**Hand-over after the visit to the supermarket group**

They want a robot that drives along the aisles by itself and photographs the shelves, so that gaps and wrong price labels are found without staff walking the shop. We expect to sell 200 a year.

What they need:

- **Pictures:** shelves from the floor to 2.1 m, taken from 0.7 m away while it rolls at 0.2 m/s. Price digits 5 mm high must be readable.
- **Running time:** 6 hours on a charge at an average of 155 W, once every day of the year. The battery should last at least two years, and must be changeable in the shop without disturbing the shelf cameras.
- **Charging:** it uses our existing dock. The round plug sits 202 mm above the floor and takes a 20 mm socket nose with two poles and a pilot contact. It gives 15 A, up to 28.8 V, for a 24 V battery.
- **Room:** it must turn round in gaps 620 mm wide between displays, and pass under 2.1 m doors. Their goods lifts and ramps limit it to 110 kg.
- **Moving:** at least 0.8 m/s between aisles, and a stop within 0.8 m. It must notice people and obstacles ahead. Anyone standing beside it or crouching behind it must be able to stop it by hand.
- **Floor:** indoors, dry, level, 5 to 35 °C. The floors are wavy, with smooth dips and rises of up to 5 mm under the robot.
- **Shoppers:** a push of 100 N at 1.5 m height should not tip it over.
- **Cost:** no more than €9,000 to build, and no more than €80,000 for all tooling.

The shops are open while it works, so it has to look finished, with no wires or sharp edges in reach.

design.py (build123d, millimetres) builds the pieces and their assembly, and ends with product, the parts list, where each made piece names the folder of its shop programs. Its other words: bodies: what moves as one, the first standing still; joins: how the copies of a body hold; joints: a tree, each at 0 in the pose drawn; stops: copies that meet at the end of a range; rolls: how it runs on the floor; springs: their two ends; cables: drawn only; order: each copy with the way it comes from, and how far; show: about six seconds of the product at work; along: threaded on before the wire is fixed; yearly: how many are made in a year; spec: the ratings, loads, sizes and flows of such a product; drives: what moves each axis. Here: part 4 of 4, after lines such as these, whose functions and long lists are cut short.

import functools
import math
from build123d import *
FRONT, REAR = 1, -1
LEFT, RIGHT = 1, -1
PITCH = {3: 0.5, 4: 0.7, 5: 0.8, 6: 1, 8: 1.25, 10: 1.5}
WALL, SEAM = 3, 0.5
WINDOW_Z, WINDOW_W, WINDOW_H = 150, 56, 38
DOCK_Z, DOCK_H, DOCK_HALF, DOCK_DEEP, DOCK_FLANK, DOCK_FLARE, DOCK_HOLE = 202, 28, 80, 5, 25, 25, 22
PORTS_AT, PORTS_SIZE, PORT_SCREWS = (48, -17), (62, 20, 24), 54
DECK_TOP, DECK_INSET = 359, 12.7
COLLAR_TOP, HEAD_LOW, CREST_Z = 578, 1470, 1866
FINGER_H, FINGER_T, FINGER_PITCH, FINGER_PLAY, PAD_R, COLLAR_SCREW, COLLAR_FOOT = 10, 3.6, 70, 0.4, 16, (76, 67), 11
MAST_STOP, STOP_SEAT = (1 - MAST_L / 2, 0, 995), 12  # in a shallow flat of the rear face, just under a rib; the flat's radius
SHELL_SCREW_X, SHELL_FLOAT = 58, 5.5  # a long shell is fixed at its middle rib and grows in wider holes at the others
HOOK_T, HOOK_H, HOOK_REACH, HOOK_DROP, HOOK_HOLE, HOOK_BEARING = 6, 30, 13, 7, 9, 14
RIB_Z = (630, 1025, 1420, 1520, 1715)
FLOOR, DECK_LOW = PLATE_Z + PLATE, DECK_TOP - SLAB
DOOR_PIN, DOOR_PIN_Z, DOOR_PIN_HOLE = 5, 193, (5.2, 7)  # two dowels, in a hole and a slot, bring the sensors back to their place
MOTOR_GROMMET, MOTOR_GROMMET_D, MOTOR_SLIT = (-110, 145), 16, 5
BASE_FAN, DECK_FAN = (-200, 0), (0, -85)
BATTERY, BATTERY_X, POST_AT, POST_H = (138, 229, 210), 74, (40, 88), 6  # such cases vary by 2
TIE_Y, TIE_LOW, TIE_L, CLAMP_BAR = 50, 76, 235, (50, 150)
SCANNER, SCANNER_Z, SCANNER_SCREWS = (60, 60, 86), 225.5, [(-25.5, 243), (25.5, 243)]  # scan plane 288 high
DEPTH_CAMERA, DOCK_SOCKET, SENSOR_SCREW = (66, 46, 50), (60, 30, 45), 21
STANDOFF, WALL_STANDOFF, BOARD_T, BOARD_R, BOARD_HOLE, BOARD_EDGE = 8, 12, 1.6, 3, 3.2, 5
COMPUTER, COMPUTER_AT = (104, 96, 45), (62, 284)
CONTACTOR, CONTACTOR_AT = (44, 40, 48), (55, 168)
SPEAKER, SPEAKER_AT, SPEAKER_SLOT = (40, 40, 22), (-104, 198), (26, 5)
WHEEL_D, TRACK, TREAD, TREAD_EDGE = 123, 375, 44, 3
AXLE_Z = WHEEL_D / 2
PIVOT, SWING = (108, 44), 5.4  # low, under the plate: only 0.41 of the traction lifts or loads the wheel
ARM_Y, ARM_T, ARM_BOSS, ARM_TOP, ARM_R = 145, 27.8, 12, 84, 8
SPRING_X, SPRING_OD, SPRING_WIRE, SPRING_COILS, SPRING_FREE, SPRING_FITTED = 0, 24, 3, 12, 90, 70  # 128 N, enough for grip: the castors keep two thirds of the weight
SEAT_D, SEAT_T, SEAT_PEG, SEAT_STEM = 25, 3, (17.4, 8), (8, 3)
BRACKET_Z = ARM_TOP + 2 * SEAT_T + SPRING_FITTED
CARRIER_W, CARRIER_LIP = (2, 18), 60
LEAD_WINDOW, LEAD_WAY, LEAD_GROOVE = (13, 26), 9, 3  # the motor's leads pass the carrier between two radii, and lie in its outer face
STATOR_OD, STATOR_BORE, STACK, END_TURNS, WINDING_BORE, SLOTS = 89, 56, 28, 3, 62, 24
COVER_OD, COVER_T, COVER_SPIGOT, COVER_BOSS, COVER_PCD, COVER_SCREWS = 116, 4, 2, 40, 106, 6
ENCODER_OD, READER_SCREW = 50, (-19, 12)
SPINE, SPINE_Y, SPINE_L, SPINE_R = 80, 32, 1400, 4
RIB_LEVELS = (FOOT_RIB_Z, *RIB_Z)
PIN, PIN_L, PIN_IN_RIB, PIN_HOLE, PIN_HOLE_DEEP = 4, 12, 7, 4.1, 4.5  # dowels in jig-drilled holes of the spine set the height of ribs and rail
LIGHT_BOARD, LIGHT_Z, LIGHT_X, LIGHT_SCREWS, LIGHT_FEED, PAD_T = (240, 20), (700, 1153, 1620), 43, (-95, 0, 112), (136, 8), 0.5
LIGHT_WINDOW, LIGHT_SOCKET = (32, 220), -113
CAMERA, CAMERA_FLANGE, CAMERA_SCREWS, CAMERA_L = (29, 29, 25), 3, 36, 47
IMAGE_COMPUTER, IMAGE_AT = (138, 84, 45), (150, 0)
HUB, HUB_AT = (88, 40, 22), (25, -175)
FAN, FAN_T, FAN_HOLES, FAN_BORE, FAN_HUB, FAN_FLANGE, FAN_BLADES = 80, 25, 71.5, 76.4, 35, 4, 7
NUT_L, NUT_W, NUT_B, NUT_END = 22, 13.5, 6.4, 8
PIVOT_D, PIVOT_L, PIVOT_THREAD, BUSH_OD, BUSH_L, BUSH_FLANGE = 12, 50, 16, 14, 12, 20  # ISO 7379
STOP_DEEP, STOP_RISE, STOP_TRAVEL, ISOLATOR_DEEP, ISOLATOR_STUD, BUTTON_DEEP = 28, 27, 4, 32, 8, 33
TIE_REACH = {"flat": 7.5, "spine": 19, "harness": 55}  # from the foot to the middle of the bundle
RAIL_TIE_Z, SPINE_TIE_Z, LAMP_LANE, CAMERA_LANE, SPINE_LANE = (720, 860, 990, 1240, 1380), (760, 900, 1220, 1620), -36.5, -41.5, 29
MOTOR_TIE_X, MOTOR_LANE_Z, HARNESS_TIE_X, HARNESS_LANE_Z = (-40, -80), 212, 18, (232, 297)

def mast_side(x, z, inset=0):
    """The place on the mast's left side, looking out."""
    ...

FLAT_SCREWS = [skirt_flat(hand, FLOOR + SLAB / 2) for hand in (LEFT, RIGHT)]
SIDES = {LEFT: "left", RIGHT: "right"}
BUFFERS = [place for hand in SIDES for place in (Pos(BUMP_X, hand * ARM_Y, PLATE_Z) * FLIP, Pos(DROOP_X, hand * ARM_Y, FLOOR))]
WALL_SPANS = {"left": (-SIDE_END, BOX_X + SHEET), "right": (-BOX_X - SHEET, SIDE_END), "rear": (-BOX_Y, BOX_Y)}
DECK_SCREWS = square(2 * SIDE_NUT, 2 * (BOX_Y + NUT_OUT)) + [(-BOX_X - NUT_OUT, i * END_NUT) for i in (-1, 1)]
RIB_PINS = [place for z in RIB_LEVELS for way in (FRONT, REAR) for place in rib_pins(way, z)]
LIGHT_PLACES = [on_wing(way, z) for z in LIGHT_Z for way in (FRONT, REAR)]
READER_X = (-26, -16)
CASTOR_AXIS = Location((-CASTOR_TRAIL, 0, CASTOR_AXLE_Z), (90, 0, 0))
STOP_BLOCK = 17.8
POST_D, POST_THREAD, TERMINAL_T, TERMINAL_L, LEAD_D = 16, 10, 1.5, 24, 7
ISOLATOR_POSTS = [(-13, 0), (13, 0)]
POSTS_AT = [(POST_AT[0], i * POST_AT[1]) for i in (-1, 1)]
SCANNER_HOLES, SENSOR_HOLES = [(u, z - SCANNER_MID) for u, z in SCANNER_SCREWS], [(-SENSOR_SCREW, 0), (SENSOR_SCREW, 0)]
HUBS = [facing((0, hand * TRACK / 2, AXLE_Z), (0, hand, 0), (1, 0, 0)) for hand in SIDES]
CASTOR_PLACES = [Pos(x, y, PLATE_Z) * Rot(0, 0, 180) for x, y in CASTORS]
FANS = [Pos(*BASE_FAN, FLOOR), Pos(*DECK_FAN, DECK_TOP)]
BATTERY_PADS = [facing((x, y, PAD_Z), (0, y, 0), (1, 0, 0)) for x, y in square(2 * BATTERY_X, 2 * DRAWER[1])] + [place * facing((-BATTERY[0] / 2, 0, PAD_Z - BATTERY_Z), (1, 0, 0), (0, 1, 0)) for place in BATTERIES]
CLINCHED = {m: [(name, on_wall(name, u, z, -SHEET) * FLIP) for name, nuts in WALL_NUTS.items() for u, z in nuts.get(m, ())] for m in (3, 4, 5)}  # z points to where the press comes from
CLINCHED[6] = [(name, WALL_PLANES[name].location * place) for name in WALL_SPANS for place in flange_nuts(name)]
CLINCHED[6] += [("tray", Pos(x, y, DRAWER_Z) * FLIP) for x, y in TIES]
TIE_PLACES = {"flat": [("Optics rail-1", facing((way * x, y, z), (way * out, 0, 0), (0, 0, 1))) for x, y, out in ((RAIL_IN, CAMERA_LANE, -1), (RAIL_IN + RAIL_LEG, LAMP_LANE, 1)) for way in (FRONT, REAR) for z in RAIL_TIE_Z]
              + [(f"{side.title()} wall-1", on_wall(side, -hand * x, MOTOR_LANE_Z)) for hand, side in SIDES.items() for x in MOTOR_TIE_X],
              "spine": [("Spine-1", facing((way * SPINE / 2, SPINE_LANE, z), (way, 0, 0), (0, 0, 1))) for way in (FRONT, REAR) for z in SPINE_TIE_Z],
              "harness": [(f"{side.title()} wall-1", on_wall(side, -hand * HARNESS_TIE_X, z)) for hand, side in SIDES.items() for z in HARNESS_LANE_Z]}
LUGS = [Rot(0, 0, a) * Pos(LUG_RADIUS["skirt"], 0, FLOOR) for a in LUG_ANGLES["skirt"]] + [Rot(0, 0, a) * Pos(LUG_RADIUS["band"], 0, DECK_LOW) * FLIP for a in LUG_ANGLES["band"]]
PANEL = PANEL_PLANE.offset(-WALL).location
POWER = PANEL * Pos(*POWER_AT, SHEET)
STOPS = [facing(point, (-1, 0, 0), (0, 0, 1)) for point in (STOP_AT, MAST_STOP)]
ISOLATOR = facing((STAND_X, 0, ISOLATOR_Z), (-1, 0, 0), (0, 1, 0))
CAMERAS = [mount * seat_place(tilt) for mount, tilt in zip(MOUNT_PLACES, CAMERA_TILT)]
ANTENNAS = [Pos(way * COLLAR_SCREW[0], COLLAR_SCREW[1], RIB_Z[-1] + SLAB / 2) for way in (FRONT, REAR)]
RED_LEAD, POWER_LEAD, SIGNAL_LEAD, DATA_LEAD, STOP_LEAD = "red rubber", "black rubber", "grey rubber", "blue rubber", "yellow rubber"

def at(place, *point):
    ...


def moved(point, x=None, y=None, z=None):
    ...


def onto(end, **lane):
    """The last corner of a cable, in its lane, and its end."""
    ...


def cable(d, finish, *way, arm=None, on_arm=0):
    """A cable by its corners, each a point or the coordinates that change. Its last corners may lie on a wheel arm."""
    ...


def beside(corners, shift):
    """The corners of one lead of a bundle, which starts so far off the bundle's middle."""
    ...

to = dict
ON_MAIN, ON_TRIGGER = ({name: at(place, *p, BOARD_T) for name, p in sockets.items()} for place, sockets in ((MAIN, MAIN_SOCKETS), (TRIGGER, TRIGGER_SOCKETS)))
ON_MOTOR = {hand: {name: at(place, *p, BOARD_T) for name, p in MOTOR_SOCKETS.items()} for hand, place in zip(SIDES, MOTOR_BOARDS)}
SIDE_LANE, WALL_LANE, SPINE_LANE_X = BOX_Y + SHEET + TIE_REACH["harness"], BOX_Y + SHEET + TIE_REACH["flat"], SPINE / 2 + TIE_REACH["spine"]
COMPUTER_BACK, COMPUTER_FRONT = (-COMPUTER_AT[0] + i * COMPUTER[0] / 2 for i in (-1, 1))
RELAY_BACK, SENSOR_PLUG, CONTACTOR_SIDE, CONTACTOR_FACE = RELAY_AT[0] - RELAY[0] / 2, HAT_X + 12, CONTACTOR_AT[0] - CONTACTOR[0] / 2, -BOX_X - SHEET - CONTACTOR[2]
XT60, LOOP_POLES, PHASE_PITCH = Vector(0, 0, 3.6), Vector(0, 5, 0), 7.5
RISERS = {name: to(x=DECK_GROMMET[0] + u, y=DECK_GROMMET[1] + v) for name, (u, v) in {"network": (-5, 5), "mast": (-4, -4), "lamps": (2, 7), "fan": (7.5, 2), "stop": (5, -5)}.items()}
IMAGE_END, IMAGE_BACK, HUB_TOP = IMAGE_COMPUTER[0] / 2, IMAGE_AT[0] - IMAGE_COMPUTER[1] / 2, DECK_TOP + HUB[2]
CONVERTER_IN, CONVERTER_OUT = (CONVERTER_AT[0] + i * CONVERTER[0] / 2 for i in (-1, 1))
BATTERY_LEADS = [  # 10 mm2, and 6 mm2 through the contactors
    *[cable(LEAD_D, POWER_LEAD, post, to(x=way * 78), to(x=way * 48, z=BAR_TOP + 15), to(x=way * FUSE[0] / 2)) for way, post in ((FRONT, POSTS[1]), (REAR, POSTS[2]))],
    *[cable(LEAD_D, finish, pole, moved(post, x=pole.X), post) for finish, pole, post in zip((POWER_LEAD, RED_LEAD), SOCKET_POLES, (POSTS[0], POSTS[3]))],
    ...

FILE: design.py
BASE_HARNESS = [
    cable(6, POWER_LEAD, ON_MAIN["dock"], to(x=-196), to(y=126), to(x=-144, y=SIDE_LANE), to(x=-100, z=HARNESS_LANE_Z[0] + 3.5), to(x=110), to(x=180, y=160, z=DOCK_Z), *onto((SENSOR_PLUG, DOCK_SOCKET[0] / 2, DOCK_Z), y=70)),
    cable(6, POWER_LEAD, ON_MAIN["left drive"], to(x=-226), to(y=96), to(x=-118, y=SIDE_LANE + 9, z=200), to(x=-60, y=SIDE_LANE, z=HARNESS_LANE_Z[0] - 3.5), to(x=ON_MOTOR[LEFT]["power"].X), *onto(ON_MOTOR[LEFT]["power"], y=152)),
    cable(6, POWER_LEAD, ON_MAIN["right drive"], to(x=-190), to(y=-130), to(x=-140, y=-SIDE_LANE), to(x=ON_MOTOR[RIGHT]["power"].X, z=HARNESS_LANE_Z[0] - 3.5), *onto(ON_MOTOR[RIGHT]["power"], y=-152)),
    *[cable(3, SIGNAL_LEAD, ON_MAIN[f"{side} bus"], to(x=-178), to(y=hand * 128), to(x=-130, y=hand * SIDE_LANE), to(x=-40, z=ON_MOTOR[hand]["bus"].Z), *onto(ON_MOTOR[hand]["bus"], y=hand * SIDE_LANE)) for hand, side in SIDES.items()],
    *[cable(3, STOP_LEAD, ON_MAIN[f"{side} coil"], to(x=-213), *onto((CONTACTOR_FACE, hand * (CONTACTOR_AT[0] + 3), CONTACTOR_AT[1] + 10), x=-213)) for hand, side in SIDES.items()],
    cable(4, POWER_LEAD, ON_MAIN["computer"], to(x=-197), to(y=20, z=246), *onto((COMPUTER_BACK, 145, 246), x=-197)),
    cable(5, DATA_LEAD, ON_MAIN["network"] - Vector(9, 0, 0), to(y=145), to(x=COMPUTER_BACK)),
    cable(4, POWER_LEAD, ON_MAIN["scanner"], to(x=-184), to(y=130), to(x=-132, y=184), to(x=-20, y=SIDE_LANE, z=HARNESS_LANE_Z[1] + 3), to(x=30), to(x=45, y=186), to(x=75, z=246), to(x=130), to(x=185, y=140),
          *onto((SENSOR_PLUG, SCANNER[0] / 2, 246), y=60)),
    cable(3, POWER_LEAD, ON_MAIN["base fan"], to(x=-192), to(y=70), to(x=-205, y=92, z=280), *onto((BASE_FAN[0], FAN / 2, FLOOR + FAN_T / 2), x=-205, y=92)),
    cable(5, DATA_LEAD, (COMPUTER_FRONT, 150, 262), to(x=16), to(y=200), to(x=70, z=236), to(x=120), to(x=190, y=130), *onto((SENSOR_PLUG, SCANNER[0] / 2, 236), y=60)),
    cable(4, DATA_LEAD, (COMPUTER_FRONT, 150, 245), to(x=6), to(y=213), to(x=125, z=WINDOW_Z), *onto((SENSOR_PLUG, DEPTH_CAMERA[0] / 2, WINDOW_Z), y=70)),
    cable(3, SIGNAL_LEAD, (-80, 160, COMPUTER_AT[1] - COMPUTER[1] / 2), to(z=185), *onto((*SPEAKER_AT, FLOOR + SPEAKER[2]), z=130)),
    cable(6, DATA_LEAD, (COMPUTER_BACK, 155, 297), to(x=-190), to(x=-226, y=100, z=304), to(y=-118), to(x=-135, y=-192, z=312), *onto(at(PANEL, *PORTS_AT, -PORTS_SIZE[2]), y=-192)),
    cable(4, SIGNAL_LEAD, ON_MAIN["button"], to(x=-193), to(y=-132), to(x=-135, y=-186, z=296), *onto(at(POWER, 0, 0, -BUTTON_DEEP), y=-186)),
    cable(5, STOP_LEAD, ON_MAIN["safety"], to(x=-185), *onto((RELAY_BACK, -135, 292), x=-185)),
    cable(4, STOP_LEAD, (RELAY_BACK, -135, 268), to(x=-210), *onto(at(STOPS[0], 0, -STOP_BLOCK / 2, 6.5 - STOP_DEEP), y=-50))]

PHASE_D, GROOVE_W = 2.5, CARRIER_W[1] - LEAD_GROOVE / 2
MOTOR_LEADS = [(PHASE_D, POWER_LEAD, "phases", k, 163 + 3 * k, in_bore, out) for k, in_bore, out in ((-1, (2.2, 0), (18.5, -7.5)), (0, (0.1, 1.9), (16.4, -4.5)), (1, (0.1, -1.9), (16.4, -4.5)))]
MOTOR_LEADS.append((3, SIGNAL_LEAD, "sensors", 0, 171, (-2.1, 0), (READER_X[1], -6)))


def to_windings(hub, way, spread=0):
    """The last corners of a lead: outward through the carrier's window, and along its groove to the end turns."""
    return [to(y=at(hub, 0, 0, GROOVE_W).Y, z=AXLE_Z + spread), to(x=way * math.sqrt((WINDING_BORE / 2) ** 2 - spread ** 2))]


for (hand, side), hub in zip(SIDES.items(), HUBS):  # along the wall, down through the plate, a slack loop under it, and into the axle
    middle = [Vector(x, hand * y, z) for x, y, z in ((0, ARM_Y, AXLE_Z), (0, 99, AXLE_Z), (-65, 99, 48), (*MOTOR_GROMMET, 48), (*MOTOR_GROMMET, MOTOR_LANE_Z), (-92, WALL_LANE, MOTOR_LANE_Z), (-10, WALL_LANE, MOTOR_LANE_Z))]
    for d, finish, socket, pin, lane, (u, v), (reach, w) in MOTOR_LEADS:
        way = beside(middle, Vector(u, 0, v))[:0:-1]
        start = [ON_MOTOR[hand][socket] + Vector(pin * PHASE_PITCH, 0, 0), to(y=hand * lane)] + [to(z=MOTOR_LANE_Z - 6)] * (socket == "sensors")
        end = [to(y=at(hub, 0, 0, w).Y), to(x=reach)] + to_windings(hub, FRONT, 1.5 * v) * (socket == "phases")
        BASE_HARNESS.append(cable(d, finish, *start, to(x=28, z=way[0].Z), *way, *end, arm=f"{side} arm", on_arm=len(end) + 1))
    BASE_HARNESS.append(cable(PHASE_D, SIGNAL_LEAD, at(hub, READER_SCREW[0], 0, CARRIER_W[0]), *to_windings(hub, REAR), arm=f"{side} arm", on_arm=3))  # the Hall sensors' tail

MAST_HARNESS = [
    cable(5, POWER_LEAD, ON_MAIN["mast"], to(x=RISERS["mast"]["x"]), to(**RISERS["mast"], z=305), to(z=405), *onto((CONVERTER_IN, 162, 374), x=-140, z=385)),
    cable(4, POWER_LEAD, ON_MAIN["lamps"], to(x=RISERS["lamps"]["x"]), to(**RISERS["lamps"], z=305), to(z=392), *onto(ON_TRIGGER["power"], z=396)),
    cable(3, POWER_LEAD, ON_MAIN["deck fan"], to(x=RISERS["fan"]["x"]), to(**RISERS["fan"], z=330), to(z=376), *onto((DECK_FAN[0] - FAN / 2, DECK_FAN[1], DECK_TOP + FAN_T / 2), x=-160)),
    cable(5, DATA_LEAD, (COMPUTER_BACK, 140, 325), to(x=-185), to(x=RISERS["network"]["x"], y=100, z=334), RISERS["network"], to(z=380), to(x=-190, y=110), to(x=-100, y=143), *onto((IMAGE_AT[0], IMAGE_END, 380), y=143)),
    cable(4, STOP_LEAD, at(STOPS[0], 0, 5, -STOP_DEEP), to(x=RISERS["stop"]["x"]), to(**RISERS["stop"], z=320), to(z=404), to(x=-SPINE_LANE_X, y=SPINE_LANE + 2.5, z=468), to(z=MAST_STOP[2]), *onto(at(STOPS[1], 0, STOP_BLOCK / 2, 6.5 - STOP_DEEP), y=SPINE_LANE + 2.5)),
    cable(5, POWER_LEAD, (CONVERTER_OUT, 162, 374), *onto((IMAGE_AT[0] + 14, IMAGE_END, 374), y=162)),
    cable(4, POWER_LEAD, (CONVERTER_OUT, 188, 374), to(x=96, z=398), to(y=-186), *onto((HUB_AT[0] + 30, -186, HUB_TOP), z=398)),
    cable(5, DATA_LEAD, (IMAGE_AT[0] - 12, -IMAGE_END, 374), to(y=-120), *onto((HUB_AT[0] + 33, HUB_AT[1] + HUB[1] / 2, 372), y=-120)),
    cable(3, SIGNAL_LEAD, (IMAGE_AT[0], -IMAGE_END, 388), to(y=-140), to(x=ON_TRIGGER["link"].X), *onto(ON_TRIGGER["link"], z=390)),
    cable(3, POWER_LEAD, (IMAGE_BACK, SPINE_LANE, 380), to(x=SPINE_LANE_X), to(z=RIB_Z[-1] + 16), at(ANTENNAS[0], 0, -6, 7)),
    cable(3, POWER_LEAD, (IMAGE_BACK, 55, 380), to(x=88), to(z=425), to(x=60, y=100), to(x=-COLLAR_SCREW[0]), to(y=60), to(x=-SPINE_LANE_X, y=SPINE_LANE - 3), to(z=RIB_Z[-1] + 16), at(ANTENNAS[1], 0, -6, 7))]

for k, place in enumerate(CAMERAS):  # data runs up the front of the rail's channel, the trigger up its rear
    under, lane = at(place, 0, math.copysign(CAMERA[1] / 2, -Plane(place).y_dir.Z), 14), CAMERA_LANE + 7 * (1.5 - k)
    for way, d, finish, start in ((FRONT, 4, DATA_LEAD, [(HUB_AT[0] - 30 + 15 * k, HUB_AT[1] + 5, HUB_TOP), to(z=408 + 6 * k)]), (REAR, 3, SIGNAL_LEAD, [ON_TRIGGER[f"camera {k + 1}"], to(z=399 + 6 * k), to(y=-72 - 6 * k), to(x=-7 - 14 * bool(k))])):
        rise = [(way * 21, lane, 432 + 14 * k), to(z=under.Z - 90)] if k else [(way * 7, under.Y, 432)]
        MAST_HARNESS.append(cable(d, finish, *start, *rise, *[moved(under, x=way * 7, z=under.Z - 40)] * bool(k), moved(under, x=way * 7)))

for k, place in enumerate(LIGHT_PLACES[::2] + LIGHT_PLACES[1::2]):  # up behind the wing, and through it to the lamp's socket
    lane = at(place, -LIGHT_FEED[0], 0, -16 - 5 * (k % 3))
    MAST_HARNESS.append(cable(3, POWER_LEAD, ON_TRIGGER[f"lamp {k + 1}"], to(z=392 + 6 * k), to(y=lane.Y - 16), to(x=-70, y=lane.Y), to(x=lane.X), lane, at(place, -LIGHT_FEED[0], 0, 13), at(place, LIGHT_SOCKET, 0, 5)))

# ---------------------------------------------------------------- product

WHITE, GREY, POWDER, BARE, BLACK = "#e6e6e4 plastic", "#4b4d52 plastic", "dark grey paint", "aluminium", "black plastic"
ANODISED = "blackened aluminium"
STEEL, ALLOY, COVERS, SHELLS = "mild steel S235", "aluminium 6061-T6", "ABS V0", "PC-ABS V0"
MADE = {
    "Front skirt": (COVERS, GREY), "Rear skirt": (COVERS, GREY), "Front band": (COVERS, WHITE), "Rear band": (COVERS, WHITE), "Front shoulder": (COVERS, WHITE), "Rear shoulder": (COVERS, WHITE),
    "Front mast shell": (SHELLS, WHITE), "Rear mast shell": (SHELLS, WHITE), "Front head shell": (SHELLS, WHITE), "Rear head shell": (SHELLS, WHITE), "Mast collar": (COVERS, WHITE),
    "Optical strip": ("acrylic", GREY), "Bezel": ("aluminium 5052-H32", ANODISED), "Lens baffle": ("ABS", "#303134 plastic"), "Depth window": ("PC", BLACK), "Service panel": ("aluminium 5052-H32", "#4b4d52 paint"),
    "Panel frame": ("ABS", BLACK), "Cover lug": ("ABS", BLACK), "Skirt cleat": (ALLOY, BARE), "Shell hook": ("ABS", WHITE), "Bottom plate": (STEEL, POWDER), "Left wall": (STEEL, POWDER), "Right wall": (STEEL, POWDER), "Front wall": (STEEL, POWDER), "Rear wall": (STEEL, POWDER),
    "Deck": (ALLOY, ANODISED), "Battery tray": (STEEL, "zinc steel"), "Battery clamp": (STEEL, "zinc steel"), "Isolator bracket": (STEEL, POWDER), "Sensor bracket": (STEEL, POWDER), "Scanner tray": ("aluminium 5052-H32", "black paint"),
    "Axle": ("alloy steel 42CrMo4", "blackened steel"), "Stator carrier": (ALLOY, BARE), "Lead guard": ("aluminium 5052-H32", BARE), "Drum": (ALLOY, BARE), "Hub cover": (ALLOY, BARE), "Tyre": ("TPU", "#2c2c2e plastic"), "Wheel arm": (ALLOY, BARE),
    "Axle clamp": (STEEL, "zinc steel"), "Pivot block": (ALLOY, BARE), "Spring seat": ("acetal (POM)", BLACK), "Wheel spring": ("stainless steel 304", "stainless steel"), "Spring bracket": (STEEL, "zinc steel"),
    "Mast adapter": (ALLOY, BARE), "Gusset": (ALLOY, BARE), "Spine": ("aluminium 6063-T6", BARE), "Optics rail": ("aluminium 6063-T6", ANODISED), "Front rib": (ALLOY, BARE), "Rear rib": (ALLOY, BARE),
    "Front foot rib": (ALLOY, BARE), "Rear foot rib": (ALLOY, BARE), "Level mount": (ALLOY, ANODISED), "Tilted mount": (ALLOY, ANODISED),
    "Main board": ("FR4", "green plastic"), "Motor board": ("FR4", "green plastic"), "Trigger board": ("FR4", "green plastic"), "Light board": ("FR4", "white plastic")}
STANDARD = {
    "Clinch standoff": f"STANDOFF M3x{WALL_STANDOFF}", **{f"Clinch nut M{m}": f"CLINCH M{m}" for m in (4, 5, 6)}, "Door screw": "ISO4762 M6x12", "Castor screw": "ISO10642 M6x16", "Castor nut": "ISO7040 M6",
    "Reader screw": "ISO4762 M3x10", "Hub screw": "ISO10642 M3x10", "Clamp screw": "ISO4762 M6x20", "Block dowel": "ISO2338 5x12", "Block screw": "ISO4762 M6x16",
    "Bearing inner ring": "BEARING 6002", "Bearing outer ring": "BEARING 6002", "Bracket screw": "ISO4762 M5x8", "Board screw": "ISO4762 M3x6", "Box screw": "ISO4762 M4x8", "Fan screw": "ISO4762 M4x30",
    "Scanner screw": "ISO4762 M3x8", "Sensor screw": "ISO4762 M4x10", "Hat screw": "ISO4762 M5x8", "Tray screw": "ISO7380 M4x8", "Tie rod": f"ROD M6x{TIE_L}", "Tie washer": "ISO7089 M6", "Tie nut": "ISO7040 M6",
    "Deck screw": "ISO10642 M6x20", "Lug insert": "INSERT M4x8", "Skirt screw": "ISO7380 M4x16", "Band screw": "ISO10642 M4x16", "Frame insert": "INSERT M3x4", "Panel screw": "ISO10642 M3x8", "Port screw": "ISO10642 M3x8",
    "Adapter screw": "ISO4762 M5x16", "Spine dowel": "ISO2338 6x16", "Spine screw": "ISO10642 M8x25", "Gusset screw": "ISO4762 M6x20", "Gusset foot screw": "ISO10642 M5x16", "Rail screw": "ISO7380 M6x16",
    "Mount dowel": "ISO2338 3x8", "Mount screw": "ISO4762 M4x10", "Camera screw": "ISO4762 M3x8", "Light screw": "ISO7380 M3x6", "Rib screw": "ISO4762 M6x25", "Module screw": "ISO4762 M5x10",
    "Collar screw": "ISO4762 M4x16", "Shoulder screw": "ISO10642 M4x12", "Bezel screw": "ISO10642 M4x12", "Shell screw": "ISO7380 M4x12",
    "Door dowel": f"ISO2338 {DOOR_PIN}x8", "Rib dowel": f"ISO2338 {PIN}x{PIN_L}", "Rail dowel": f"ISO2338 {PIN}x{PIN_L}", "Pack screw": "ISO4762 M6x12", "Terminal screw": "ISO4762 M6x10",
    "Fuse screw": "ISO4762 M4x8", "Socket screw": "ISO4762 M3x20", "Speaker screw": "ISO4762 M4x8",
    "Cleat screw": "ISO4762 M4x16", "Skirt side screw": "ISO10642 M4x12", "Isolator screw": "ISO4762 M4x8", "Terminal nut": "ISO4032 M6", "Guard screw": "ISO7380 M3x6"}
HEADS = {"Skirt side screw": "blackened steel", "Panel screw": "blackened steel", "Port screw": "blackened steel", "Shoulder screw": "#e6e6e4 paint", "Shell screw": "#e6e6e4 paint"}


def unit(name, material, finish, grams, *threads, **more):
    return {"bought": name, "material": material, "finish": finish, "grams": grams, **({"threads": list(threads)} if threads else {}), **more}


def thread(male, d, start, end, at=(0, 0), pitch=None):
    return {"male": male, "d": d, "pitch": pitch or PITCH[d], "from": [*at, start], "to": [*at, end]}


ON_BATTERY = "rated for 18 to 30 V"  # units that the battery feeds directly, also while it is charged
CASTOR, STOP, FAN_UNIT = "swivel castor, top plate 60 x 60, 50 x 20 rubber, 40 kg", "mushroom stop button for a 16 mm hole, head 30, twist release, 2 NC", f"ball bearing fan 80 x 80 x 25, 24 V 2.4 W, {ON_BATTERY}"
MOTOR, ENCODER = "frameless brushless outrunner motor 100 x 28, 24 V, 4.8 N m at 10 A, 9 N m at 19 A, 310 rpm, with Hall sensors", "magnetic ring encoder 50 x 40, 4096 counts, 5 V"
PUSH, SWITCH, BUFFER = "flush push button for a 16 mm hole, momentary, 2 NO, ring lit at 24 V", "battery isolator switch 22 mm, 48 V 100 A, quarter turn with detents, M6 studs", "conical rubber bump stop 15 x 10 on an M4 x 10 stud"
PACK_PAIR = "two-pole battery connector pair, 50 A, keyed, with crimp contacts"
UNITS = {
    "Castor plate": unit(CASTOR, "zinc steel", "zinc steel", 86), "Castor fork": unit(CASTOR, "zinc steel", "zinc steel", 93), "Castor wheel": unit(CASTOR, "rubber", "dark grey rubber", 33),
    "Buffer": unit(BUFFER, "rubber", "black rubber", 1.5), "Buffer stud": unit(BUFFER, "zinc steel", "zinc steel", 2.4, thread(True, 4, 0, -10)),
    "Plate grommet": unit("split rubber sleeve grommet for a 16 mm bore", "rubber", "black rubber", 2),
    "Wall grommet": unit("narrow-lipped rubber grommet, hole 20, bore 16, panel 3", "rubber", "black rubber", 1.6),
    "Deck grommet": unit("narrow-lipped rubber grommet, hole 30, bore 24, panel 10", "rubber", "black rubber", 6),
    "Lamp grommet": unit("split rubber sleeve grommet for an 8 mm bore", "rubber", "black rubber", 0.5),
    "Axle grommet": unit("rubber sleeve grommet for a 9 mm bore", "rubber", "black rubber", 0.4),
    "Key": unit("parallel key DIN6885 A 5 x 5 x 12, steel C45", "steel C45", "bright steel", 2.1),
    "Diamond pin": unit("diamond locating pin, head 6 f7 x 12, stem 4 n6 x 6, hardened steel", "hardened steel", "bright steel", 2.3),
    "Circlip": unit("shaft circlip DIN 471 17 x 1, groove 16.2 x 1.1", "spring steel", "blackened spring steel", 0.8, flexible=True),
    "Motor stator": unit(MOTOR, "electrical steel and copper", "copper", 780), "Motor rotor": unit(MOTOR, "steel and magnets", "bright steel", 305),
    "Encoder ring": unit(ENCODER, "ferrite on steel", "dark grey", 22), "Encoder reader": unit(ENCODER, "plastic", BLACK, 6),
    "Pivot bush": unit("flanged plain bush 12 x 14 x 12, flange 20, plastic", "filled pa6 with solid lubricant", "dark grey plastic", 0.9),
    "Pivot screw": unit("shoulder screw 12 x 50, M10, ISO 7379, 12.9", "alloy steel 12.9", "blackened steel", 67, thread(True, 10, -3, -PIVOT_THREAD)),
    "Standoff": unit("brass board pillar M3 x 8 with a 6 mm stud", "brass", "brass", 1.8, thread(True, 3, 0, -6), thread(False, 3, STANDOFF, STANDOFF - 6)),
    "Slot nut": unit("T-slot nut for profile, slot 8, M6, drop-in with ball, steel", "mild steel", "zinc steel", 13.8, thread(False, 6, 1.2, -NUT_B)),
    "Base computer": unit(f"fanless computer 24 V 25 W with solid state drive and wireless network, {ON_BATTERY}", "aluminium", "dark grey paint", 650),
    "Safety relay": unit(f"two-channel safety relay 24 V 2 W with watchdog input and monitored reset loop, {ON_BATTERY}", "plastic", "yellow plastic", 190),
    "Contactor": unit(f"sealed DC contactor 60 V 80 A, coil 24 V 2 W {ON_BATTERY} with suppressor, mirror contact, covered studs", "plastic", BLACK, 190),
    "Speaker": unit("boxed loudspeaker 40 mm, 8 ohm 3 W", "plastic", BLACK, 35),
    "Main fuse": unit("bolt-down fuse 60 A 32 V in a covered holder", "plastic", BLACK, 55),
    "Fan frame": unit(FAN_UNIT, "pbt, glass-filled", BLACK, 44), "Fan rotor": unit(FAN_UNIT, "pbt, glass-filled", "dark grey plastic", 30),
    "Air filter": unit("dust filter for an 80 mm fan, mesh in a magnet frame", "ferrite magnet and nylon mesh", BLACK, 12),
    "Laser scanner": unit(f"laser scanner 220 degrees, 25 m, 15 Hz, 24 V 4 W, {ON_BATTERY}", "aluminium", BLACK, 250, *[thread(False, 3, 0, 7, p) for p in SCANNER_HOLES]),
    "Depth camera": unit("time-of-flight depth camera, USB, 5 V 4 W", "aluminium", BLACK, 220, *[thread(False, 4, 0, 9, p) for p in SENSOR_HOLES]),
    "Dock socket": unit("charging socket with floating contacts, 2 poles and a pilot, 30 V 20 A", "pa6", BLACK, 110, *[thread(False, 4, 0, 9, p) for p in SENSOR_HOLES]),
    "Battery": unit("deep-cycle lead-carbon battery (sealed lead-acid) 12 V 60 Ah, 1200 cycles at 80 % depth of discharge, 229 x 138 x 210, with grips and M6 inserts", "lead in ABS", "#55585c plastic", 18500,
                    *[thread(False, 6, BATTERY[2] + POST_H, BATTERY[2] + POST_H - POST_THREAD, p) for p in POSTS_AT]),
    "Terminal lug": unit("crimp ring lug M6 for 10 mm2, tinned copper", "copper", "tin", 5), "Terminal boot": unit("insulating boot for a 16 mm battery terminal", "rubber", "black rubber", 4),
    "Battery socket": unit(PACK_PAIR, "polycarbonate", "red plastic", 38), "Battery plug": unit(PACK_PAIR, "polycarbonate", "red plastic", 38),
    "Tray runner": unit("self-adhesive UHMW-PE wear strip 330 x 20 x 5, punched", "uhmw polyethylene", "white plastic", 31),
    "Strip tape": unit("double-sided acrylic foam tape 6 x 1, 1200 long", "foam", "black rubber", 5),
    **{f"{kind.title()} tie": unit(f"cable tie 2.5 mm on a self-adhesive mount 19 x 19, standing off {reach:g} mm", "pa6", BLACK, round(1 + reach / 25, 1)) for kind, reach in TIE_REACH.items()},
    "Battery pad": unit("self-adhesive EPDM foam pad 80 x 14 x 5", "foam", "black rubber", 0.8),
    "Isolator body": unit(SWITCH, "pa6", BLACK, 95, thread(True, 22, 0, 7, pitch=1.5), *[thread(True, 6, -ISOLATOR_DEEP - POST_H, -ISOLATOR_DEEP - POST_H - ISOLATOR_STUD, p) for p in ISOLATOR_POSTS]),
    "Isolator nut": unit(SWITCH, "pa6", BLACK, 3, thread(False, 22, 0, 5, pitch=1.5)), "Isolator knob": unit(SWITCH, "pa6", "red plastic", 4),
    "Stop button body": unit(STOP, "pa6", "yellow plastic", 5, thread(True, 16, -0.5, -9.5, pitch=1)), "Stop button head": unit(STOP, "pa6", "red plastic", 6),
    "Stop button nut": unit(STOP, "pa6", "grey plastic", 1.5, thread(False, 16, -WALL, -WALL - 4, pitch=1)), "Stop button contacts": unit(STOP, "pa6", "grey plastic", 5),
    "Power button body": unit(PUSH, "stainless steel 304", "stainless steel", 14, thread(True, 16, 0, -15, pitch=1)), "Power button cap": unit(PUSH, "polycarbonate", "green plastic", 1),
    "Power button nut": unit(PUSH, "nickel brass", "nickel", 2.4, thread(False, 16, 0, 3, pitch=1)),
    "Port module": unit("panel socket module, RJ45, USB and HDMI", "plastic", "#77797c plastic", 30, *[thread(False, 3, 0, -8, (i * PORT_SCREWS / 2, 0)) for i in (-1, 1)]),
    "Shelf camera": unit("20 megapixel USB camera with M12 lens and trigger input, 5 V 3 W", "aluminium", BLACK, 65),
    "Port glass": unit("coated glass window 28 x 1.5", "glass", "clear", 2.3),
    "Thermal pad": unit("silicone thermal pad 240 x 20 x 0.5", "silicone", "grey rubber", 6),
    "Antenna": unit("stub antenna 2.4 and 5 GHz, M4 stud", "plastic", BLACK, 12, thread(True, 4, 0, -8)),
    "Image computer": unit("graphics computer 12 V 60 W with solid state drive and wireless network", "aluminium", "dark grey paint", 900),
    "Converter": unit(f"DC converter 24 V to 12 V, 10 A, input {ON_BATTERY}", "aluminium", BARE, 230),
    "Data hub": unit("powered USB 3 hub, 4 ports, 12 V 20 W", "steel", "black paint", 150)}


def each(name, *numbers):
    return [f"{name}-{n}" for n in numbers]


def first(name, count, start=1):
    return each(name, *range(start, start + count))


UP, DOWN = (0, 0, 1), (0, 0, -1)


def put(copies, way=None, travel=40):
    copies = [copies] if isinstance(copies, str) else copies
    return {"put": copies, **({"from": [round(v, 4) for v in way], "travel": travel} if way else {})}


def group(name, *steps):
    return {"group": name, "steps": list(steps)}


def out_of(place, sign=1):
    return tuple(Plane(place).z_dir * sign)


def spot(place, *point):
    return [round(v, 3) for v in at(place, *point)]


def drive_steps(k, hand):
    side, out, inward, pair = SIDES[hand], (0, hand, 0), (0, -hand, 0), (2 * k - 1, 2 * k)
    bearing = lambda n: [f"Bearing inner ring-{n}", f"Bearing outer ring-{n}"]
    return [
        group(f"{side} stator", put(f"Stator carrier-{k}"), put(f"Motor stator-{k}", inward), put(f"Encoder reader-{k}", inward), put(each("Reader screw", *pair), inward)),
        group(f"{side} drum", put(f"Drum-{k}"), put(f"Tyre-{k}", out, 60), put(bearing(pair[1]), inward, 70), put(f"Motor rotor-{k}", inward, 60)),
        group(f"{side} cover", put(f"Hub cover-{k}"), put(bearing(pair[0]), out), put(f"Encoder ring-{k}", out)),
        group(f"{side} arm", put(f"Wheel arm-{k}"), put(f"Pivot bush-{pair[0]}", (0, -1, 0)), put(f"Pivot bush-{pair[1]}", (0, 1, 0))),
        group(f"{side} drive", put(f"Axle-{k}"), put(f"Key-{k}", (0, 0, -hand)), put(f"@{side} stator", out, 60), put(f"Circlip-{k}", out),
              put(f"Lead guard-{k}", out), put(first("Guard screw", 4, 4 * k - 3), out),  # after the leads are threaded through carrier and axle
              put(f"@{side} drum", out, 70), put(f"@{side} cover", inward, 60),
              put(first("Hub screw", COVER_SCREWS, COVER_SCREWS * (k - 1) + 1), inward, 50), put(f"Axle grommet-{k}", inward), put(f"@{side} arm", UP, 80), put(f"Axle clamp-{k}", DOWN, 70),
              put(each("Clamp screw", *pair), DOWN, 80)),
        put(f"Pivot block-{k}", DOWN), put(each("Block screw", *pair), UP),
        {**put(f"@{side} drive", DOWN, 160), "turn": {"at": [0, 0, AXLE_Z], "axis": [0, 1, 0], "angle": 45}},  # up through the well with its tail raised, then swung level
        put(f"Pivot screw-{k}", inward, 80), put(f"Spring seat-{pair[0]}", UP), {"put": [f"Wheel spring-{k}"], "path": [[0, 0, 45], [0, hand * 120, 0]]},
        group(f"{side} bracket", put(f"Spring bracket-{k}"), put(f"Spring seat-{pair[1]}", DOWN)),
        {"put": [f"@{side} bracket"], "path": [[0, 0, SEAT_PEG[1] + 1], [0, hand * 130, 0]]}, put(each("Bracket screw", *pair), out, 130)]


def board_steps(k, board, way):
    return [put(board, way, 60), put(first("Board screw", 4, 4 * k + 1), way)]


CLINCH_COPIES = [(f"Clinch nut M{m}-{k}" if m > 3 else f"Clinch standoff-{k}", wall, place) for m, places in CLINCHED.items() for k, (wall, place) in enumerate(places, 1)]
TIE_COPIES = [(f"{kind.title()} tie-{k}", stuck_to, place) for kind, places in TIE_PLACES.items() for k, (stuck_to, place) in enumerate(places, 1)]
LUG_INSERTS = dict(enumerate(first("Lug insert", 4), 9))
RIBS = ["Front foot rib-1", "Rear foot rib-1"] + [f"{side} rib-{k}" for k in range(1, len(RIB_Z) + 1) for side in ("Front", "Rear")]
SHELL_HOOKS = {"Front mast shell-1": first("Shell hook", 3), "Rear mast shell-1": first("Shell hook", 3, 6), "Front head shell-1": first("Shell hook", 2, 4), "Rear head shell-1": first("Shell hook", 2, 9)}


def clinch_steps(name):
    return [put(copy, out_of(place), 20) for copy, sheet, place in CLINCH_COPIES if sheet == name]


def clinched_wall(name):
    """Nuts and standoffs are pressed into the bare wall, before it is welded and coated."""
    return group(f"{name} wall", put(f"{name.title()} wall-1"), *clinch_steps(name))


def tie_steps(*carriers):
    return [put(copy, out_of(place), 10) for copy, stuck_to, place in TIE_COPIES if stuck_to in carriers]


def pack_steps():
    """The pack is built and wired on the bench, then slid in from the front and plugged in."""
    return [group("battery clamp", put("Battery clamp-1"), put(["Main fuse-1", "Battery socket-1"], UP), put(first("Fuse screw", 2) + first("Socket screw", 2), UP)),
            *[group(f"battery {k}", put(f"Battery-{k}"), put(f"Battery pad-{4 + k}", out_of(BATTERY_PADS[3 + k], -1))) for k in (1, 2)],
            group("pack", put("Battery tray-1"), *clinch_steps("tray"), *[put(f"Battery pad-{k}", out_of(place, -1)) for k, place in enumerate(BATTERY_PADS[:4], 1)],
                  put("@battery 1", UP, 230), put("@battery 2", UP, 230), put(first("Tie rod", 2), UP, TIE_L), put("@battery clamp", UP), put(first("Tie washer", 2), UP), put(first("Tie nut", 2), UP),
                  put(first("Terminal lug", 4), UP), put(first("Terminal screw", 4), UP), put(first("Terminal boot", 4), UP)),
            put("@pack", AHEAD, 440), put(first("Pack screw", 2), UP), put("Battery plug-1", TO_LEFT, 20)]


def rib_steps(levels):
    """Each rib takes its dowels, and is pushed into the spine's holes."""
    steps = []
    for level in levels:
        for k, (way, inward) in enumerate(((AHEAD, ASTERN), (ASTERN, AHEAD)), 2 * level + 1):
            steps += [group(f"rib {k}", put(RIBS[k - 1]), put(each("Rib dowel", 2 * k - 1, 2 * k), inward)), put(f"@rib {k}", way, 80), put(f"Rib screw-{k}", way, 80)]
    return steps


def shell_steps(shell, way, *more):
    """It comes in a little high, and is lowered until its hooks are in the ribs."""
    return [group(shell[:-2], put(shell), put(SHELL_HOOKS[shell], (-way, 0, 0)), *more), {"put": [f"@{shell[:-2]}"], "path": [[0, 0, HOOK_DROP + 1], [way * 180, 0, 0]]}]


def lug_steps(numbers):
    """The lugs are bonded in a jig; those of the bands take their inserts first."""
    steps = []
    for n in numbers:
        place = Plane(LUGS[n - 1])
        if n in LUG_INSERTS:
            steps.append(group(f"lug {n}", put(f"Cover lug-{n}"), put(LUG_INSERTS[n], tuple(-place.z_dir))))
        steps.append(put(f"@lug {n}" if n in LUG_INSERTS else f"Cover lug-{n}", tuple(-place.x_dir)))
    return steps


def stop_steps(k):
    out, inward = out_of(STOPS[k - 1]), out_of(STOPS[k - 1], -1)
    return [put([f"Stop button body-{k}", f"Stop button head-{k}"], out), put(f"Stop button nut-{k}", inward), put(f"Stop button contacts-{k}", inward)]


AHEAD, ASTERN, TO_LEFT, TO_RIGHT = (1, 0, 0), (-1, 0, 0), (0, 1, 0), (0, -1, 0)
PANEL_OUT, PANEL_IN = out_of(PANEL), out_of(PANEL, -1)
WELDED_WALLS = ["Left wall-1", "Right wall-1", "Rear wall-1"]
MOUNTS = ["Tilted mount-1", "Level mount-1", "Tilted mount-2"]
ORDER = [
    put("Bottom plate-1"), *[step for name in WALL_SPANS for step in (clinched_wall(name), put(f"@{name} wall", UP, 300))], put(first("Block dowel", 4), DOWN), put(first("Door dowel", 2), AHEAD),
    *[step for k in range(1, 5) for step in (put(first("Castor screw", 4, 4 * k - 3), UP), put([f"Castor {part}-{k}" for part in ("plate", "fork", "wheel")], DOWN, 80))], put(first("Castor nut", 16), DOWN, 12),
    *[put([f"Buffer-{k}", f"Buffer stud-{k}"], out_of(place)) for k, place in enumerate(BUFFERS, 1)], put(first("Plate grommet", 2), UP), put("Wall grommet-1", ASTERN),
    *board_steps(0, "Main board-1", ASTERN), *board_steps(1, "Motor board-1", TO_LEFT), *board_steps(2, "Motor board-2", TO_RIGHT),
    put("Base computer-1", TO_LEFT, 130), put(first("Box screw", 4), TO_LEFT), put("Safety relay-1", TO_RIGHT, 130), put(each("Box screw", 5, 6), TO_RIGHT), put(first("Contactor", 2), ASTERN, 130), put(first("Box screw", 4, 7), ASTERN),
    put("Speaker-1", UP), put(first("Speaker screw", 2), UP),
    *drive_steps(1, LEFT), *drive_steps(2, RIGHT), *tie_steps(*WELDED_WALLS),
    put(["Fan frame-1", "Fan rotor-1"], UP), put(first("Fan screw", 4), UP), put("Air filter-1", DOWN, 80),
    group("isolator", put("Isolator bracket-1"), put(["Isolator body-1", "Isolator knob-1"], AHEAD), put("Isolator nut-1", ASTERN),  # its leads are bolted on and booted on the bench
          put(each("Terminal lug", 5, 6), AHEAD), put(first("Terminal nut", 2), AHEAD), put(each("Terminal boot", 5, 6), AHEAD)),
    {"put": ["@isolator"], "path": [[0, 0, 1], [-100, 0, 0]]}, put(first("Isolator screw", 2), UP),
    put(first("Skirt cleat", 2), UP), put(first("Cleat screw", 4), UP), put(first("Tray runner", 2), UP), put("Deck-1", UP), put(first("Deck screw", len(DECK_SCREWS)), UP), put("Deck grommet-1", UP),
    group("optics", put("Optics rail-1"), *tie_steps("Optics rail-1"), put("Rail dowel-1", TO_LEFT), put(first("Mount dowel", 3), TO_RIGHT, 70), put(MOUNTS, TO_RIGHT, 70), put(first("Mount screw", 6), TO_RIGHT, 70),
          *[step for k, place in enumerate(CAMERAS) for step in (put(f"Shelf camera-{k + 1}", out_of(place), 70), put(first("Camera screw", 4, 4 * k + 1), out_of(place), 70))],
          *[step for k, place in enumerate(LIGHT_PLACES) for step in (put(f"Lamp grommet-{k + 1}", out_of(place)), put(f"Thermal pad-{k + 1}", out_of(place)), put(f"Light board-{k + 1}", out_of(place)),
                                                                      put(first("Light screw", 3, 3 * k + 1), out_of(place)))]),
    group("mast", put("Mast adapter-1"), put(["Spine dowel-1", "Diamond pin-1"], UP), put("Spine-1", UP), put(first("Spine screw", 4), DOWN), put(first("Slot nut", 26), UP, SPINE_L + 20),
          put("Gusset-1", TO_RIGHT), put("Gusset-2", TO_LEFT, 70), put(first("Gusset foot screw", 4), DOWN), put(first("Gusset screw", 4), TO_RIGHT), put(first("Gusset screw", 4, 5), TO_LEFT, 70),
          put("@optics", TO_RIGHT), put(first("Rail screw", 6), TO_RIGHT, 70), *tie_steps("Spine-1")),
    put("@mast", UP), put(first("Adapter screw", 8), UP),
    *rib_steps([0]), put("Mast collar-1", UP, 1300), put(first("Collar screw", 4), UP, 110), *rib_steps(range(1, len(RIB_LEVELS))), put(first("Antenna", 2), UP),
    group("bezel", put("Bezel-1"), put(first("Lens baffle", 3), TO_LEFT), put(first("Port glass", 3), TO_RIGHT), put(first("Strip tape", 2), TO_RIGHT), put("Optical strip-1", TO_RIGHT)), put("@bezel", TO_RIGHT), put(first("Bezel screw", 10), TO_RIGHT),
    *shell_steps("Front mast shell-1", FRONT), *shell_steps("Rear mast shell-1", REAR, *stop_steps(2)), *shell_steps("Front head shell-1", FRONT), *shell_steps("Rear head shell-1", REAR),
    *[put(each("Shell screw", *range(k, 11, 2)), out_of(mast_side(way * SHELL_SCREW_X, 0))) for k, way in ((1, FRONT), (2, REAR))],
    # All that follows goes in, and comes out again, with the mast standing and closed.
    put(["Fan frame-2", "Fan rotor-2"], UP), put(first("Fan screw", 4, 5), UP), put(first("Standoff", 4), UP), *board_steps(3, "Trigger board-1", UP),
    put(["Image computer-1", "Converter-1", "Data hub-1"], UP, 60), put(first("Module screw", 8), UP),
    group("rear skirt", put("Rear skirt-1"), *lug_steps(range(5, 9))), put("@rear skirt", ASTERN, 320), put(first("Skirt screw", 4, 5), UP, 300),  # on a long driver, through the deck
    group("panel frame", put("Panel frame-1"), put(first("Frame insert", 3), PANEL_OUT)),
    group("rear band", put("Rear band-1"), *lug_steps((11, 12)), put("@panel frame", PANEL_IN), *stop_steps(1)), put("@rear band", ASTERN, 320), put(each("Band screw", 3, 4), UP),
    group("service panel", put("Service panel-1"), put("Port module-1", PANEL_IN), put(first("Port screw", 2), PANEL_OUT), put(["Power button body-1", "Power button cap-1"], PANEL_OUT), put("Power button nut-1", PANEL_IN)),
    put("@service panel", PANEL_OUT, 60), put(first("Panel screw", 3), PANEL_OUT),
    # The pack goes in when the rear is wired and shut, with the isolator open; only its door and the last covers follow.
    *pack_steps(),
    group("sensors", put("Sensor bracket-1"), put(["Laser scanner-1", "Depth camera-1", "Dock socket-1"], AHEAD), put(first("Scanner screw", 2) + first("Sensor screw", 4), ASTERN, 70)), clinched_wall("front"),
    group("door", put("@front wall"), put("Scanner tray-1", AHEAD, 130), put(first("Tray screw", 2), AHEAD), put("@sensors", AHEAD, 130), put(first("Hat screw", 4), AHEAD)),
    put("@door", AHEAD, 220), put(first("Door screw", 4), AHEAD),
    group("front skirt", put("Front skirt-1"), put("Depth window-1", ASTERN), *lug_steps(range(1, 5))), put("@front skirt", AHEAD, 280), put(first("Skirt screw", 4), UP, 300),
    *[put(f"Skirt side screw-{k}", out_of(place)) for k, place in enumerate(FLAT_SCREWS, 1)],
    group("front band", put("Front band-1"), *lug_steps((9, 10))), put("@front band", AHEAD, 280), put(each("Band screw", 1, 2), UP),
    put("Front shoulder-1", AHEAD, 240), put("Rear shoulder-1", ASTERN, 340), put(first("Shoulder screw", 4), UP)]

BODIES, JOINTS, JOINS, ARM_STOPS = {"frame": ["Bottom plate-1"]}, [], [], []
for k, (hand, side) in enumerate(SIDES.items(), 1):
    pair = (2 * k - 1, 2 * k)
    BODIES[f"{side} arm"] = [f"{name}-{k}" for name in ("Wheel arm", "Axle", "Axle clamp", "Axle grommet", "Key", "Circlip", "Stator carrier", "Lead guard", "Motor stator", "Encoder reader")] + [f"Spring seat-{pair[0]}"] + [
        copy for name in ("Pivot bush", "Clamp screw", "Reader screw", "Bearing inner ring") for copy in each(name, *pair)] + first("Guard screw", 4, 4 * k - 3)
    BODIES[f"{side} wheel"] = [f"{name}-{k}" for name in ("Drum", "Tyre", "Motor rotor", "Hub cover", "Encoder ring")] + each("Bearing outer ring", *pair) + first("Hub screw", COVER_SCREWS, COVER_SCREWS * (k - 1) + 1)
    JOINTS += [{"name": f"{side} suspension", "type": "hinge", "on": "frame", "moves": f"{side} arm", "at": [PIVOT[0], hand * ARM_Y, PIVOT[1]], "axis": [0, 1, 0], "range": [-SWING, SWING]},
               {"name": f"{side} wheel", "type": "hinge", "on": f"{side} arm", "moves": f"{side} wheel", "at": [0, hand * TRACK / 2, AXLE_Z], "axis": [0, 1, 0]}]
    ARM_STOPS += [{"joint": f"{side} suspension", "at": end, "between": [f"Wheel arm-{k}", f"Buffer-{n}"]} for end, n in zip((SWING, -SWING), pair)]
    JOINS += [[f"Motor stator-{k}", f"Stator carrier-{k}", "glue"], [f"Motor rotor-{k}", f"Drum-{k}", "glue"], [f"Encoder ring-{k}", f"Hub cover-{k}", "glue"],  # retaining compound
              [f"Tyre-{k}", f"Drum-{k}", "overmould"],  # on a blasted and primed tread seat
              [f"Bearing outer ring-{pair[0]}", f"Hub cover-{k}", "press"], [f"Bearing outer ring-{pair[1]}", f"Drum-{k}", "press"], [f"Axle grommet-{k}", f"Axle-{k}", "press"],
              [f"Plate grommet-{k}", "Bottom plate-1", "press"],
              [f"Circlip-{k}", f"Axle-{k}", "snap"],  # opened with pliers, and let into its groove
              *[[f"Pivot bush-{n}", f"Wheel arm-{k}", "press"] for n in pair]]  # sold oversize for an H7 bore, and drawn as fitted
for k, place in enumerate(CASTOR_PLACES, 1):
    BODIES.update({f"castor fork {k}": [f"Castor fork-{k}"], f"castor wheel {k}": [f"Castor wheel-{k}"]})
    JOINTS += [{"name": f"castor swivel {k}", "type": "hinge", "on": "frame", "moves": f"castor fork {k}", "at": spot(place, 0, 0, 0), "axis": [0, 0, 1]},
               {"name": f"castor roll {k}", "type": "hinge", "on": f"castor fork {k}", "moves": f"castor wheel {k}", "at": spot(place * CASTOR_AXIS, 0, 0, 0), "axis": [0, 1, 0]}]
for k, (name, place) in enumerate(zip(("base fan", "deck fan"), FANS), 1):
    BODIES[name] = [f"Fan rotor-{k}"]
    JOINTS.append({"name": name, "type": "hinge", "on": "frame", "moves": name, "at": spot(place, 0, 0, FAN_T / 2), "axis": [0, 0, 1]})
for name, copy, place, travel in (("base stop", "Stop button head-1", STOPS[0], STOP_TRAVEL), ("mast stop", "Stop button head-2", STOPS[1], STOP_TRAVEL), ("power button", "Power button cap-1", POWER, 2.5)):
    BODIES[name] = [copy]
    JOINTS.append({"name": name, "type": "slide", "on": "frame", "moves": name, "at": spot(place, 0, 0, 0), "axis": list(out_of(place, -1)), "range": [0, travel]})
BODIES["isolator"] = ["Isolator knob-1"]
JOINTS.append({"name": "isolator", "type": "hinge", "on": "frame", "moves": "isolator", "at": spot(ISOLATOR, 0, 0, 0), "axis": [-1, 0, 0], "range": [0, 90], "holds_by": ["Isolator body-1", "Isolator knob-1"]})

COVER_OF_LUG = ["Front skirt-1"] * 4 + ["Rear skirt-1"] * 4 + ["Front band-1"] * 2 + ["Rear band-1"] * 2
JOINS += [[wall, "Bottom plate-1", "weld"] for wall in WELDED_WALLS] + [["Rear wall-1", side, "weld"] for side in WELDED_WALLS[:2]]  # MIG, stitched
JOINS += [[copy, "Battery tray-1" if sheet == "tray" else f"{sheet.title()} wall-1", "press"] for copy, sheet, place in CLINCH_COPIES]  # clinched: the sheet flows into an undercut of the shank
JOINS += [[f"Terminal boot-{k}", holder, "press"] for k, holder in enumerate(each("Battery", 1, 1, 2, 2) + each("Isolator body", 1, 1), 1)]  # stretched over the post
JOINS += [[dowel, held_in, "press"] for name, count, held_in in (("Block dowel", 4, "Bottom plate-1"), ("Spine dowel", 1, "Mast adapter-1"), ("Mount dowel", 3, "Optics rail-1"), ("Rail dowel", 1, "Optics rail-1"))
          for dowel in first(name, count)]  # m6 in H7, with retaining compound; drawn at the nominal size
JOINS += [["Diamond pin-1", "Mast adapter-1", "press"]]  # down to its shoulder, with its lands square to the line to the dowel; the spine shuts it in
JOINS += [[dowel, RIBS[k // 2], "press"] for k, dowel in enumerate(first("Rib dowel", len(RIB_PINS)))] + [["Door dowel-1", "Right wall-1", "press"], ["Door dowel-2", "Left wall-1", "press"]]  # likewise
JOINS += [[insert, "Panel frame-1", "press"] for insert in first("Frame insert", 3)] + [[insert, f"Cover lug-{k}", "press"] for k, insert in LUG_INSERTS.items()]  # knurled and melted in; drawn at the hole's size
JOINS += [[f"Cover lug-{k}", cover, "glue"] for k, cover in enumerate(COVER_OF_LUG, 1)] + [[hook, shell, "glue"] for shell, hooks in SHELL_HOOKS.items() for hook in hooks]  # methacrylate
JOINS += [[copy, stuck_to, "glue"] for copy, stuck_to, place in TIE_COPIES]
JOINS += [join for k in (1, 2, 3) for join in ([f"Lens baffle-{k}", "Bezel-1", "glue"], [f"Port glass-{k}", f"Lens baffle-{k}", "glue"])]
JOINS += [[f"Battery pad-{k}", stuck_to, "glue"] for k, stuck_to in enumerate(["Battery tray-1"] * 4 + first("Battery", 2), 1)]
JOINS += [[runner, "Bottom plate-1", "glue"] for runner in first("Tray runner", 2)] + [[tape, face, "glue"] for tape in first("Strip tape", 2) for face in ("Bezel-1", "Optical strip-1")]
JOINS += [["Depth window-1", "Front skirt-1", "glue"]]  # by acrylic adhesive tape, which is not drawn
JOINS += [["Panel frame-1", "Rear band-1", "glue"], ["Air filter-1", "Bottom plate-1", "magnet"],
          ["Wall grommet-1", "Rear wall-1", "snap"], ["Deck grommet-1", "Deck-1", "snap"], *[[grommet, "Optics rail-1", "press"] for grommet in first("Lamp grommet", 6)]]

product = {
    "name": "Shelf scanning robot",
    "yearly": 200,
    # Screws without a lock nut are set with medium threadlocker; those that touch plastic have a nylon patch instead.
    "pieces": {**{name: {"folder": name.lower().replace(" ", "_"), "material": material, "finish": finish} for name, (material, finish) in MADE.items()},
               **{name: {"bought": size, **({"finish": HEADS[name]} if name in HEADS else {})} for name, size in STANDARD.items()}, **UNITS},
    "bodies": BODIES,
    "joins": JOINS,
    "joints": JOINTS,
    "stops": ARM_STOPS,
    "springs": [{"copy": f"Wheel spring-{k}", "from": ["frame", [SPRING_X, hand * ARM_Y, BRACKET_Z - SEAT_T]], "to": [f"{side} arm", [SPRING_X, hand * ARM_Y, ARM_TOP + SEAT_T]]} for k, (hand, side) in enumerate(SIDES.items(), 1)],
    "rolls": {"along": [1, 0, 0], "wheels": [["left wheel", "Tyre-1"], ["right wheel", "Tyre-2"], *[[f"castor roll {k}", f"Castor wheel-{k}"] for k in range(1, 5)]]},
    "drives": [{"joint": f"{side} wheel", "by": [f"Motor stator-{k}", f"Motor rotor-{k}"], "rated": 4.8, "peak": 9, "speed": 1860} for k, side in enumerate(SIDES.values(), 1)],

    # Rails
    #   Battery, 24 V, and up to 28.8 V on the dock: two 12 V 60 Ah lead-carbon blocks in series with a 60 A fuse between them, pack plug, isolator, and the main board's shunt.
    #     They are cycled daily, so standby blocks in the same case must not be fitted. By the shunt's count the robot is back on its dock before 80 % of the charge is spent.
    #   Charge, 15 A up to 28.8 V, then 27.2 V float: the dock holds the charger, set for lead-carbon. The socket is dead until the dock's pilot contact feeds the charge relay; 20 A fuse.
    #   Drive, 24 V, 16 A rated and 38 A peak: two contactors in series, precharged; then a 20 A fuse, a power cable and an RS-485 cable for each motor board.
    #   Base, 24 V, 2.5 A: main switch and 5 A fuse; base computer, laser scanner, both fans, safety relay, contactor coils, power button's lamp, and the motor boards' logic, by the RS-485 cables.
    #     The depth camera takes 5 V from the computer's USB, and the speaker its audio output: it sounds before the robot starts, turns or backs, and at a fault.
    #   Mast, 24 V, 5 A: main switch and 10 A fuse; the trigger board, which flashes its six lamps by step-down drivers with a fuse each, 6.8 A in all, and the converter, whose 12 V, 7 A feed image computer and hub. The cameras take 5 V from the hub.
    # The power button or the dock closes the main switch, and the computers start with their supply. Held, or under 21.6 V, it halts them and opens the switch; 0.1 mA are left.
    # Each motor has three 2 mm2 ETFE phase leads and a cable for Hall sensors and encoder from its motor board, through the hollow axle; their contacts are pushed into the plugs after threading.
    #   They reach the outer end turns through the stator carrier, under its guard. The Hall sensors' tail is joined to the cable at the encoder's reader.
    # Both stop buttons open both channels of the safety relay. Each channel drops a contactor; the second also takes the supply from the gate drivers, and spring-return relays on the motor boards short the windings,
    #   as they do whenever power is lost. The computers stay on. The power button resets the relay through the contactors' mirror contacts.
    # There is no friction brake: the robot is for level shop floors. Under the mast the controller keeps to 0.85 m/s, speeds up at 0.5 m/s2 and brakes at 1 m/s2.
    "cables": BATTERY_LEADS + BASE_HARNESS + MAST_HARNESS,
    "order": ORDER,
    "show": [{"move": {"roll": -250}, "seconds": 1.2},
             {"move": {"roll": -180, **{f"castor swivel {k}": 180 for k in range(1, 5)}}, "seconds": 0.8},
             {"light": True, "seconds": 0.4},
             {"move": {"roll": 600, "base fan": 1800, "deck fan": 1800}, "seconds": 3.9, "steady": True}],
    "spec": {"grams": 90000,  # an estimate: 68 kg of platform and 22 kg of mast
             "size": [None, None, CREST_Z], "volts": 24, "watts": 155, "run_hours": 6},
}
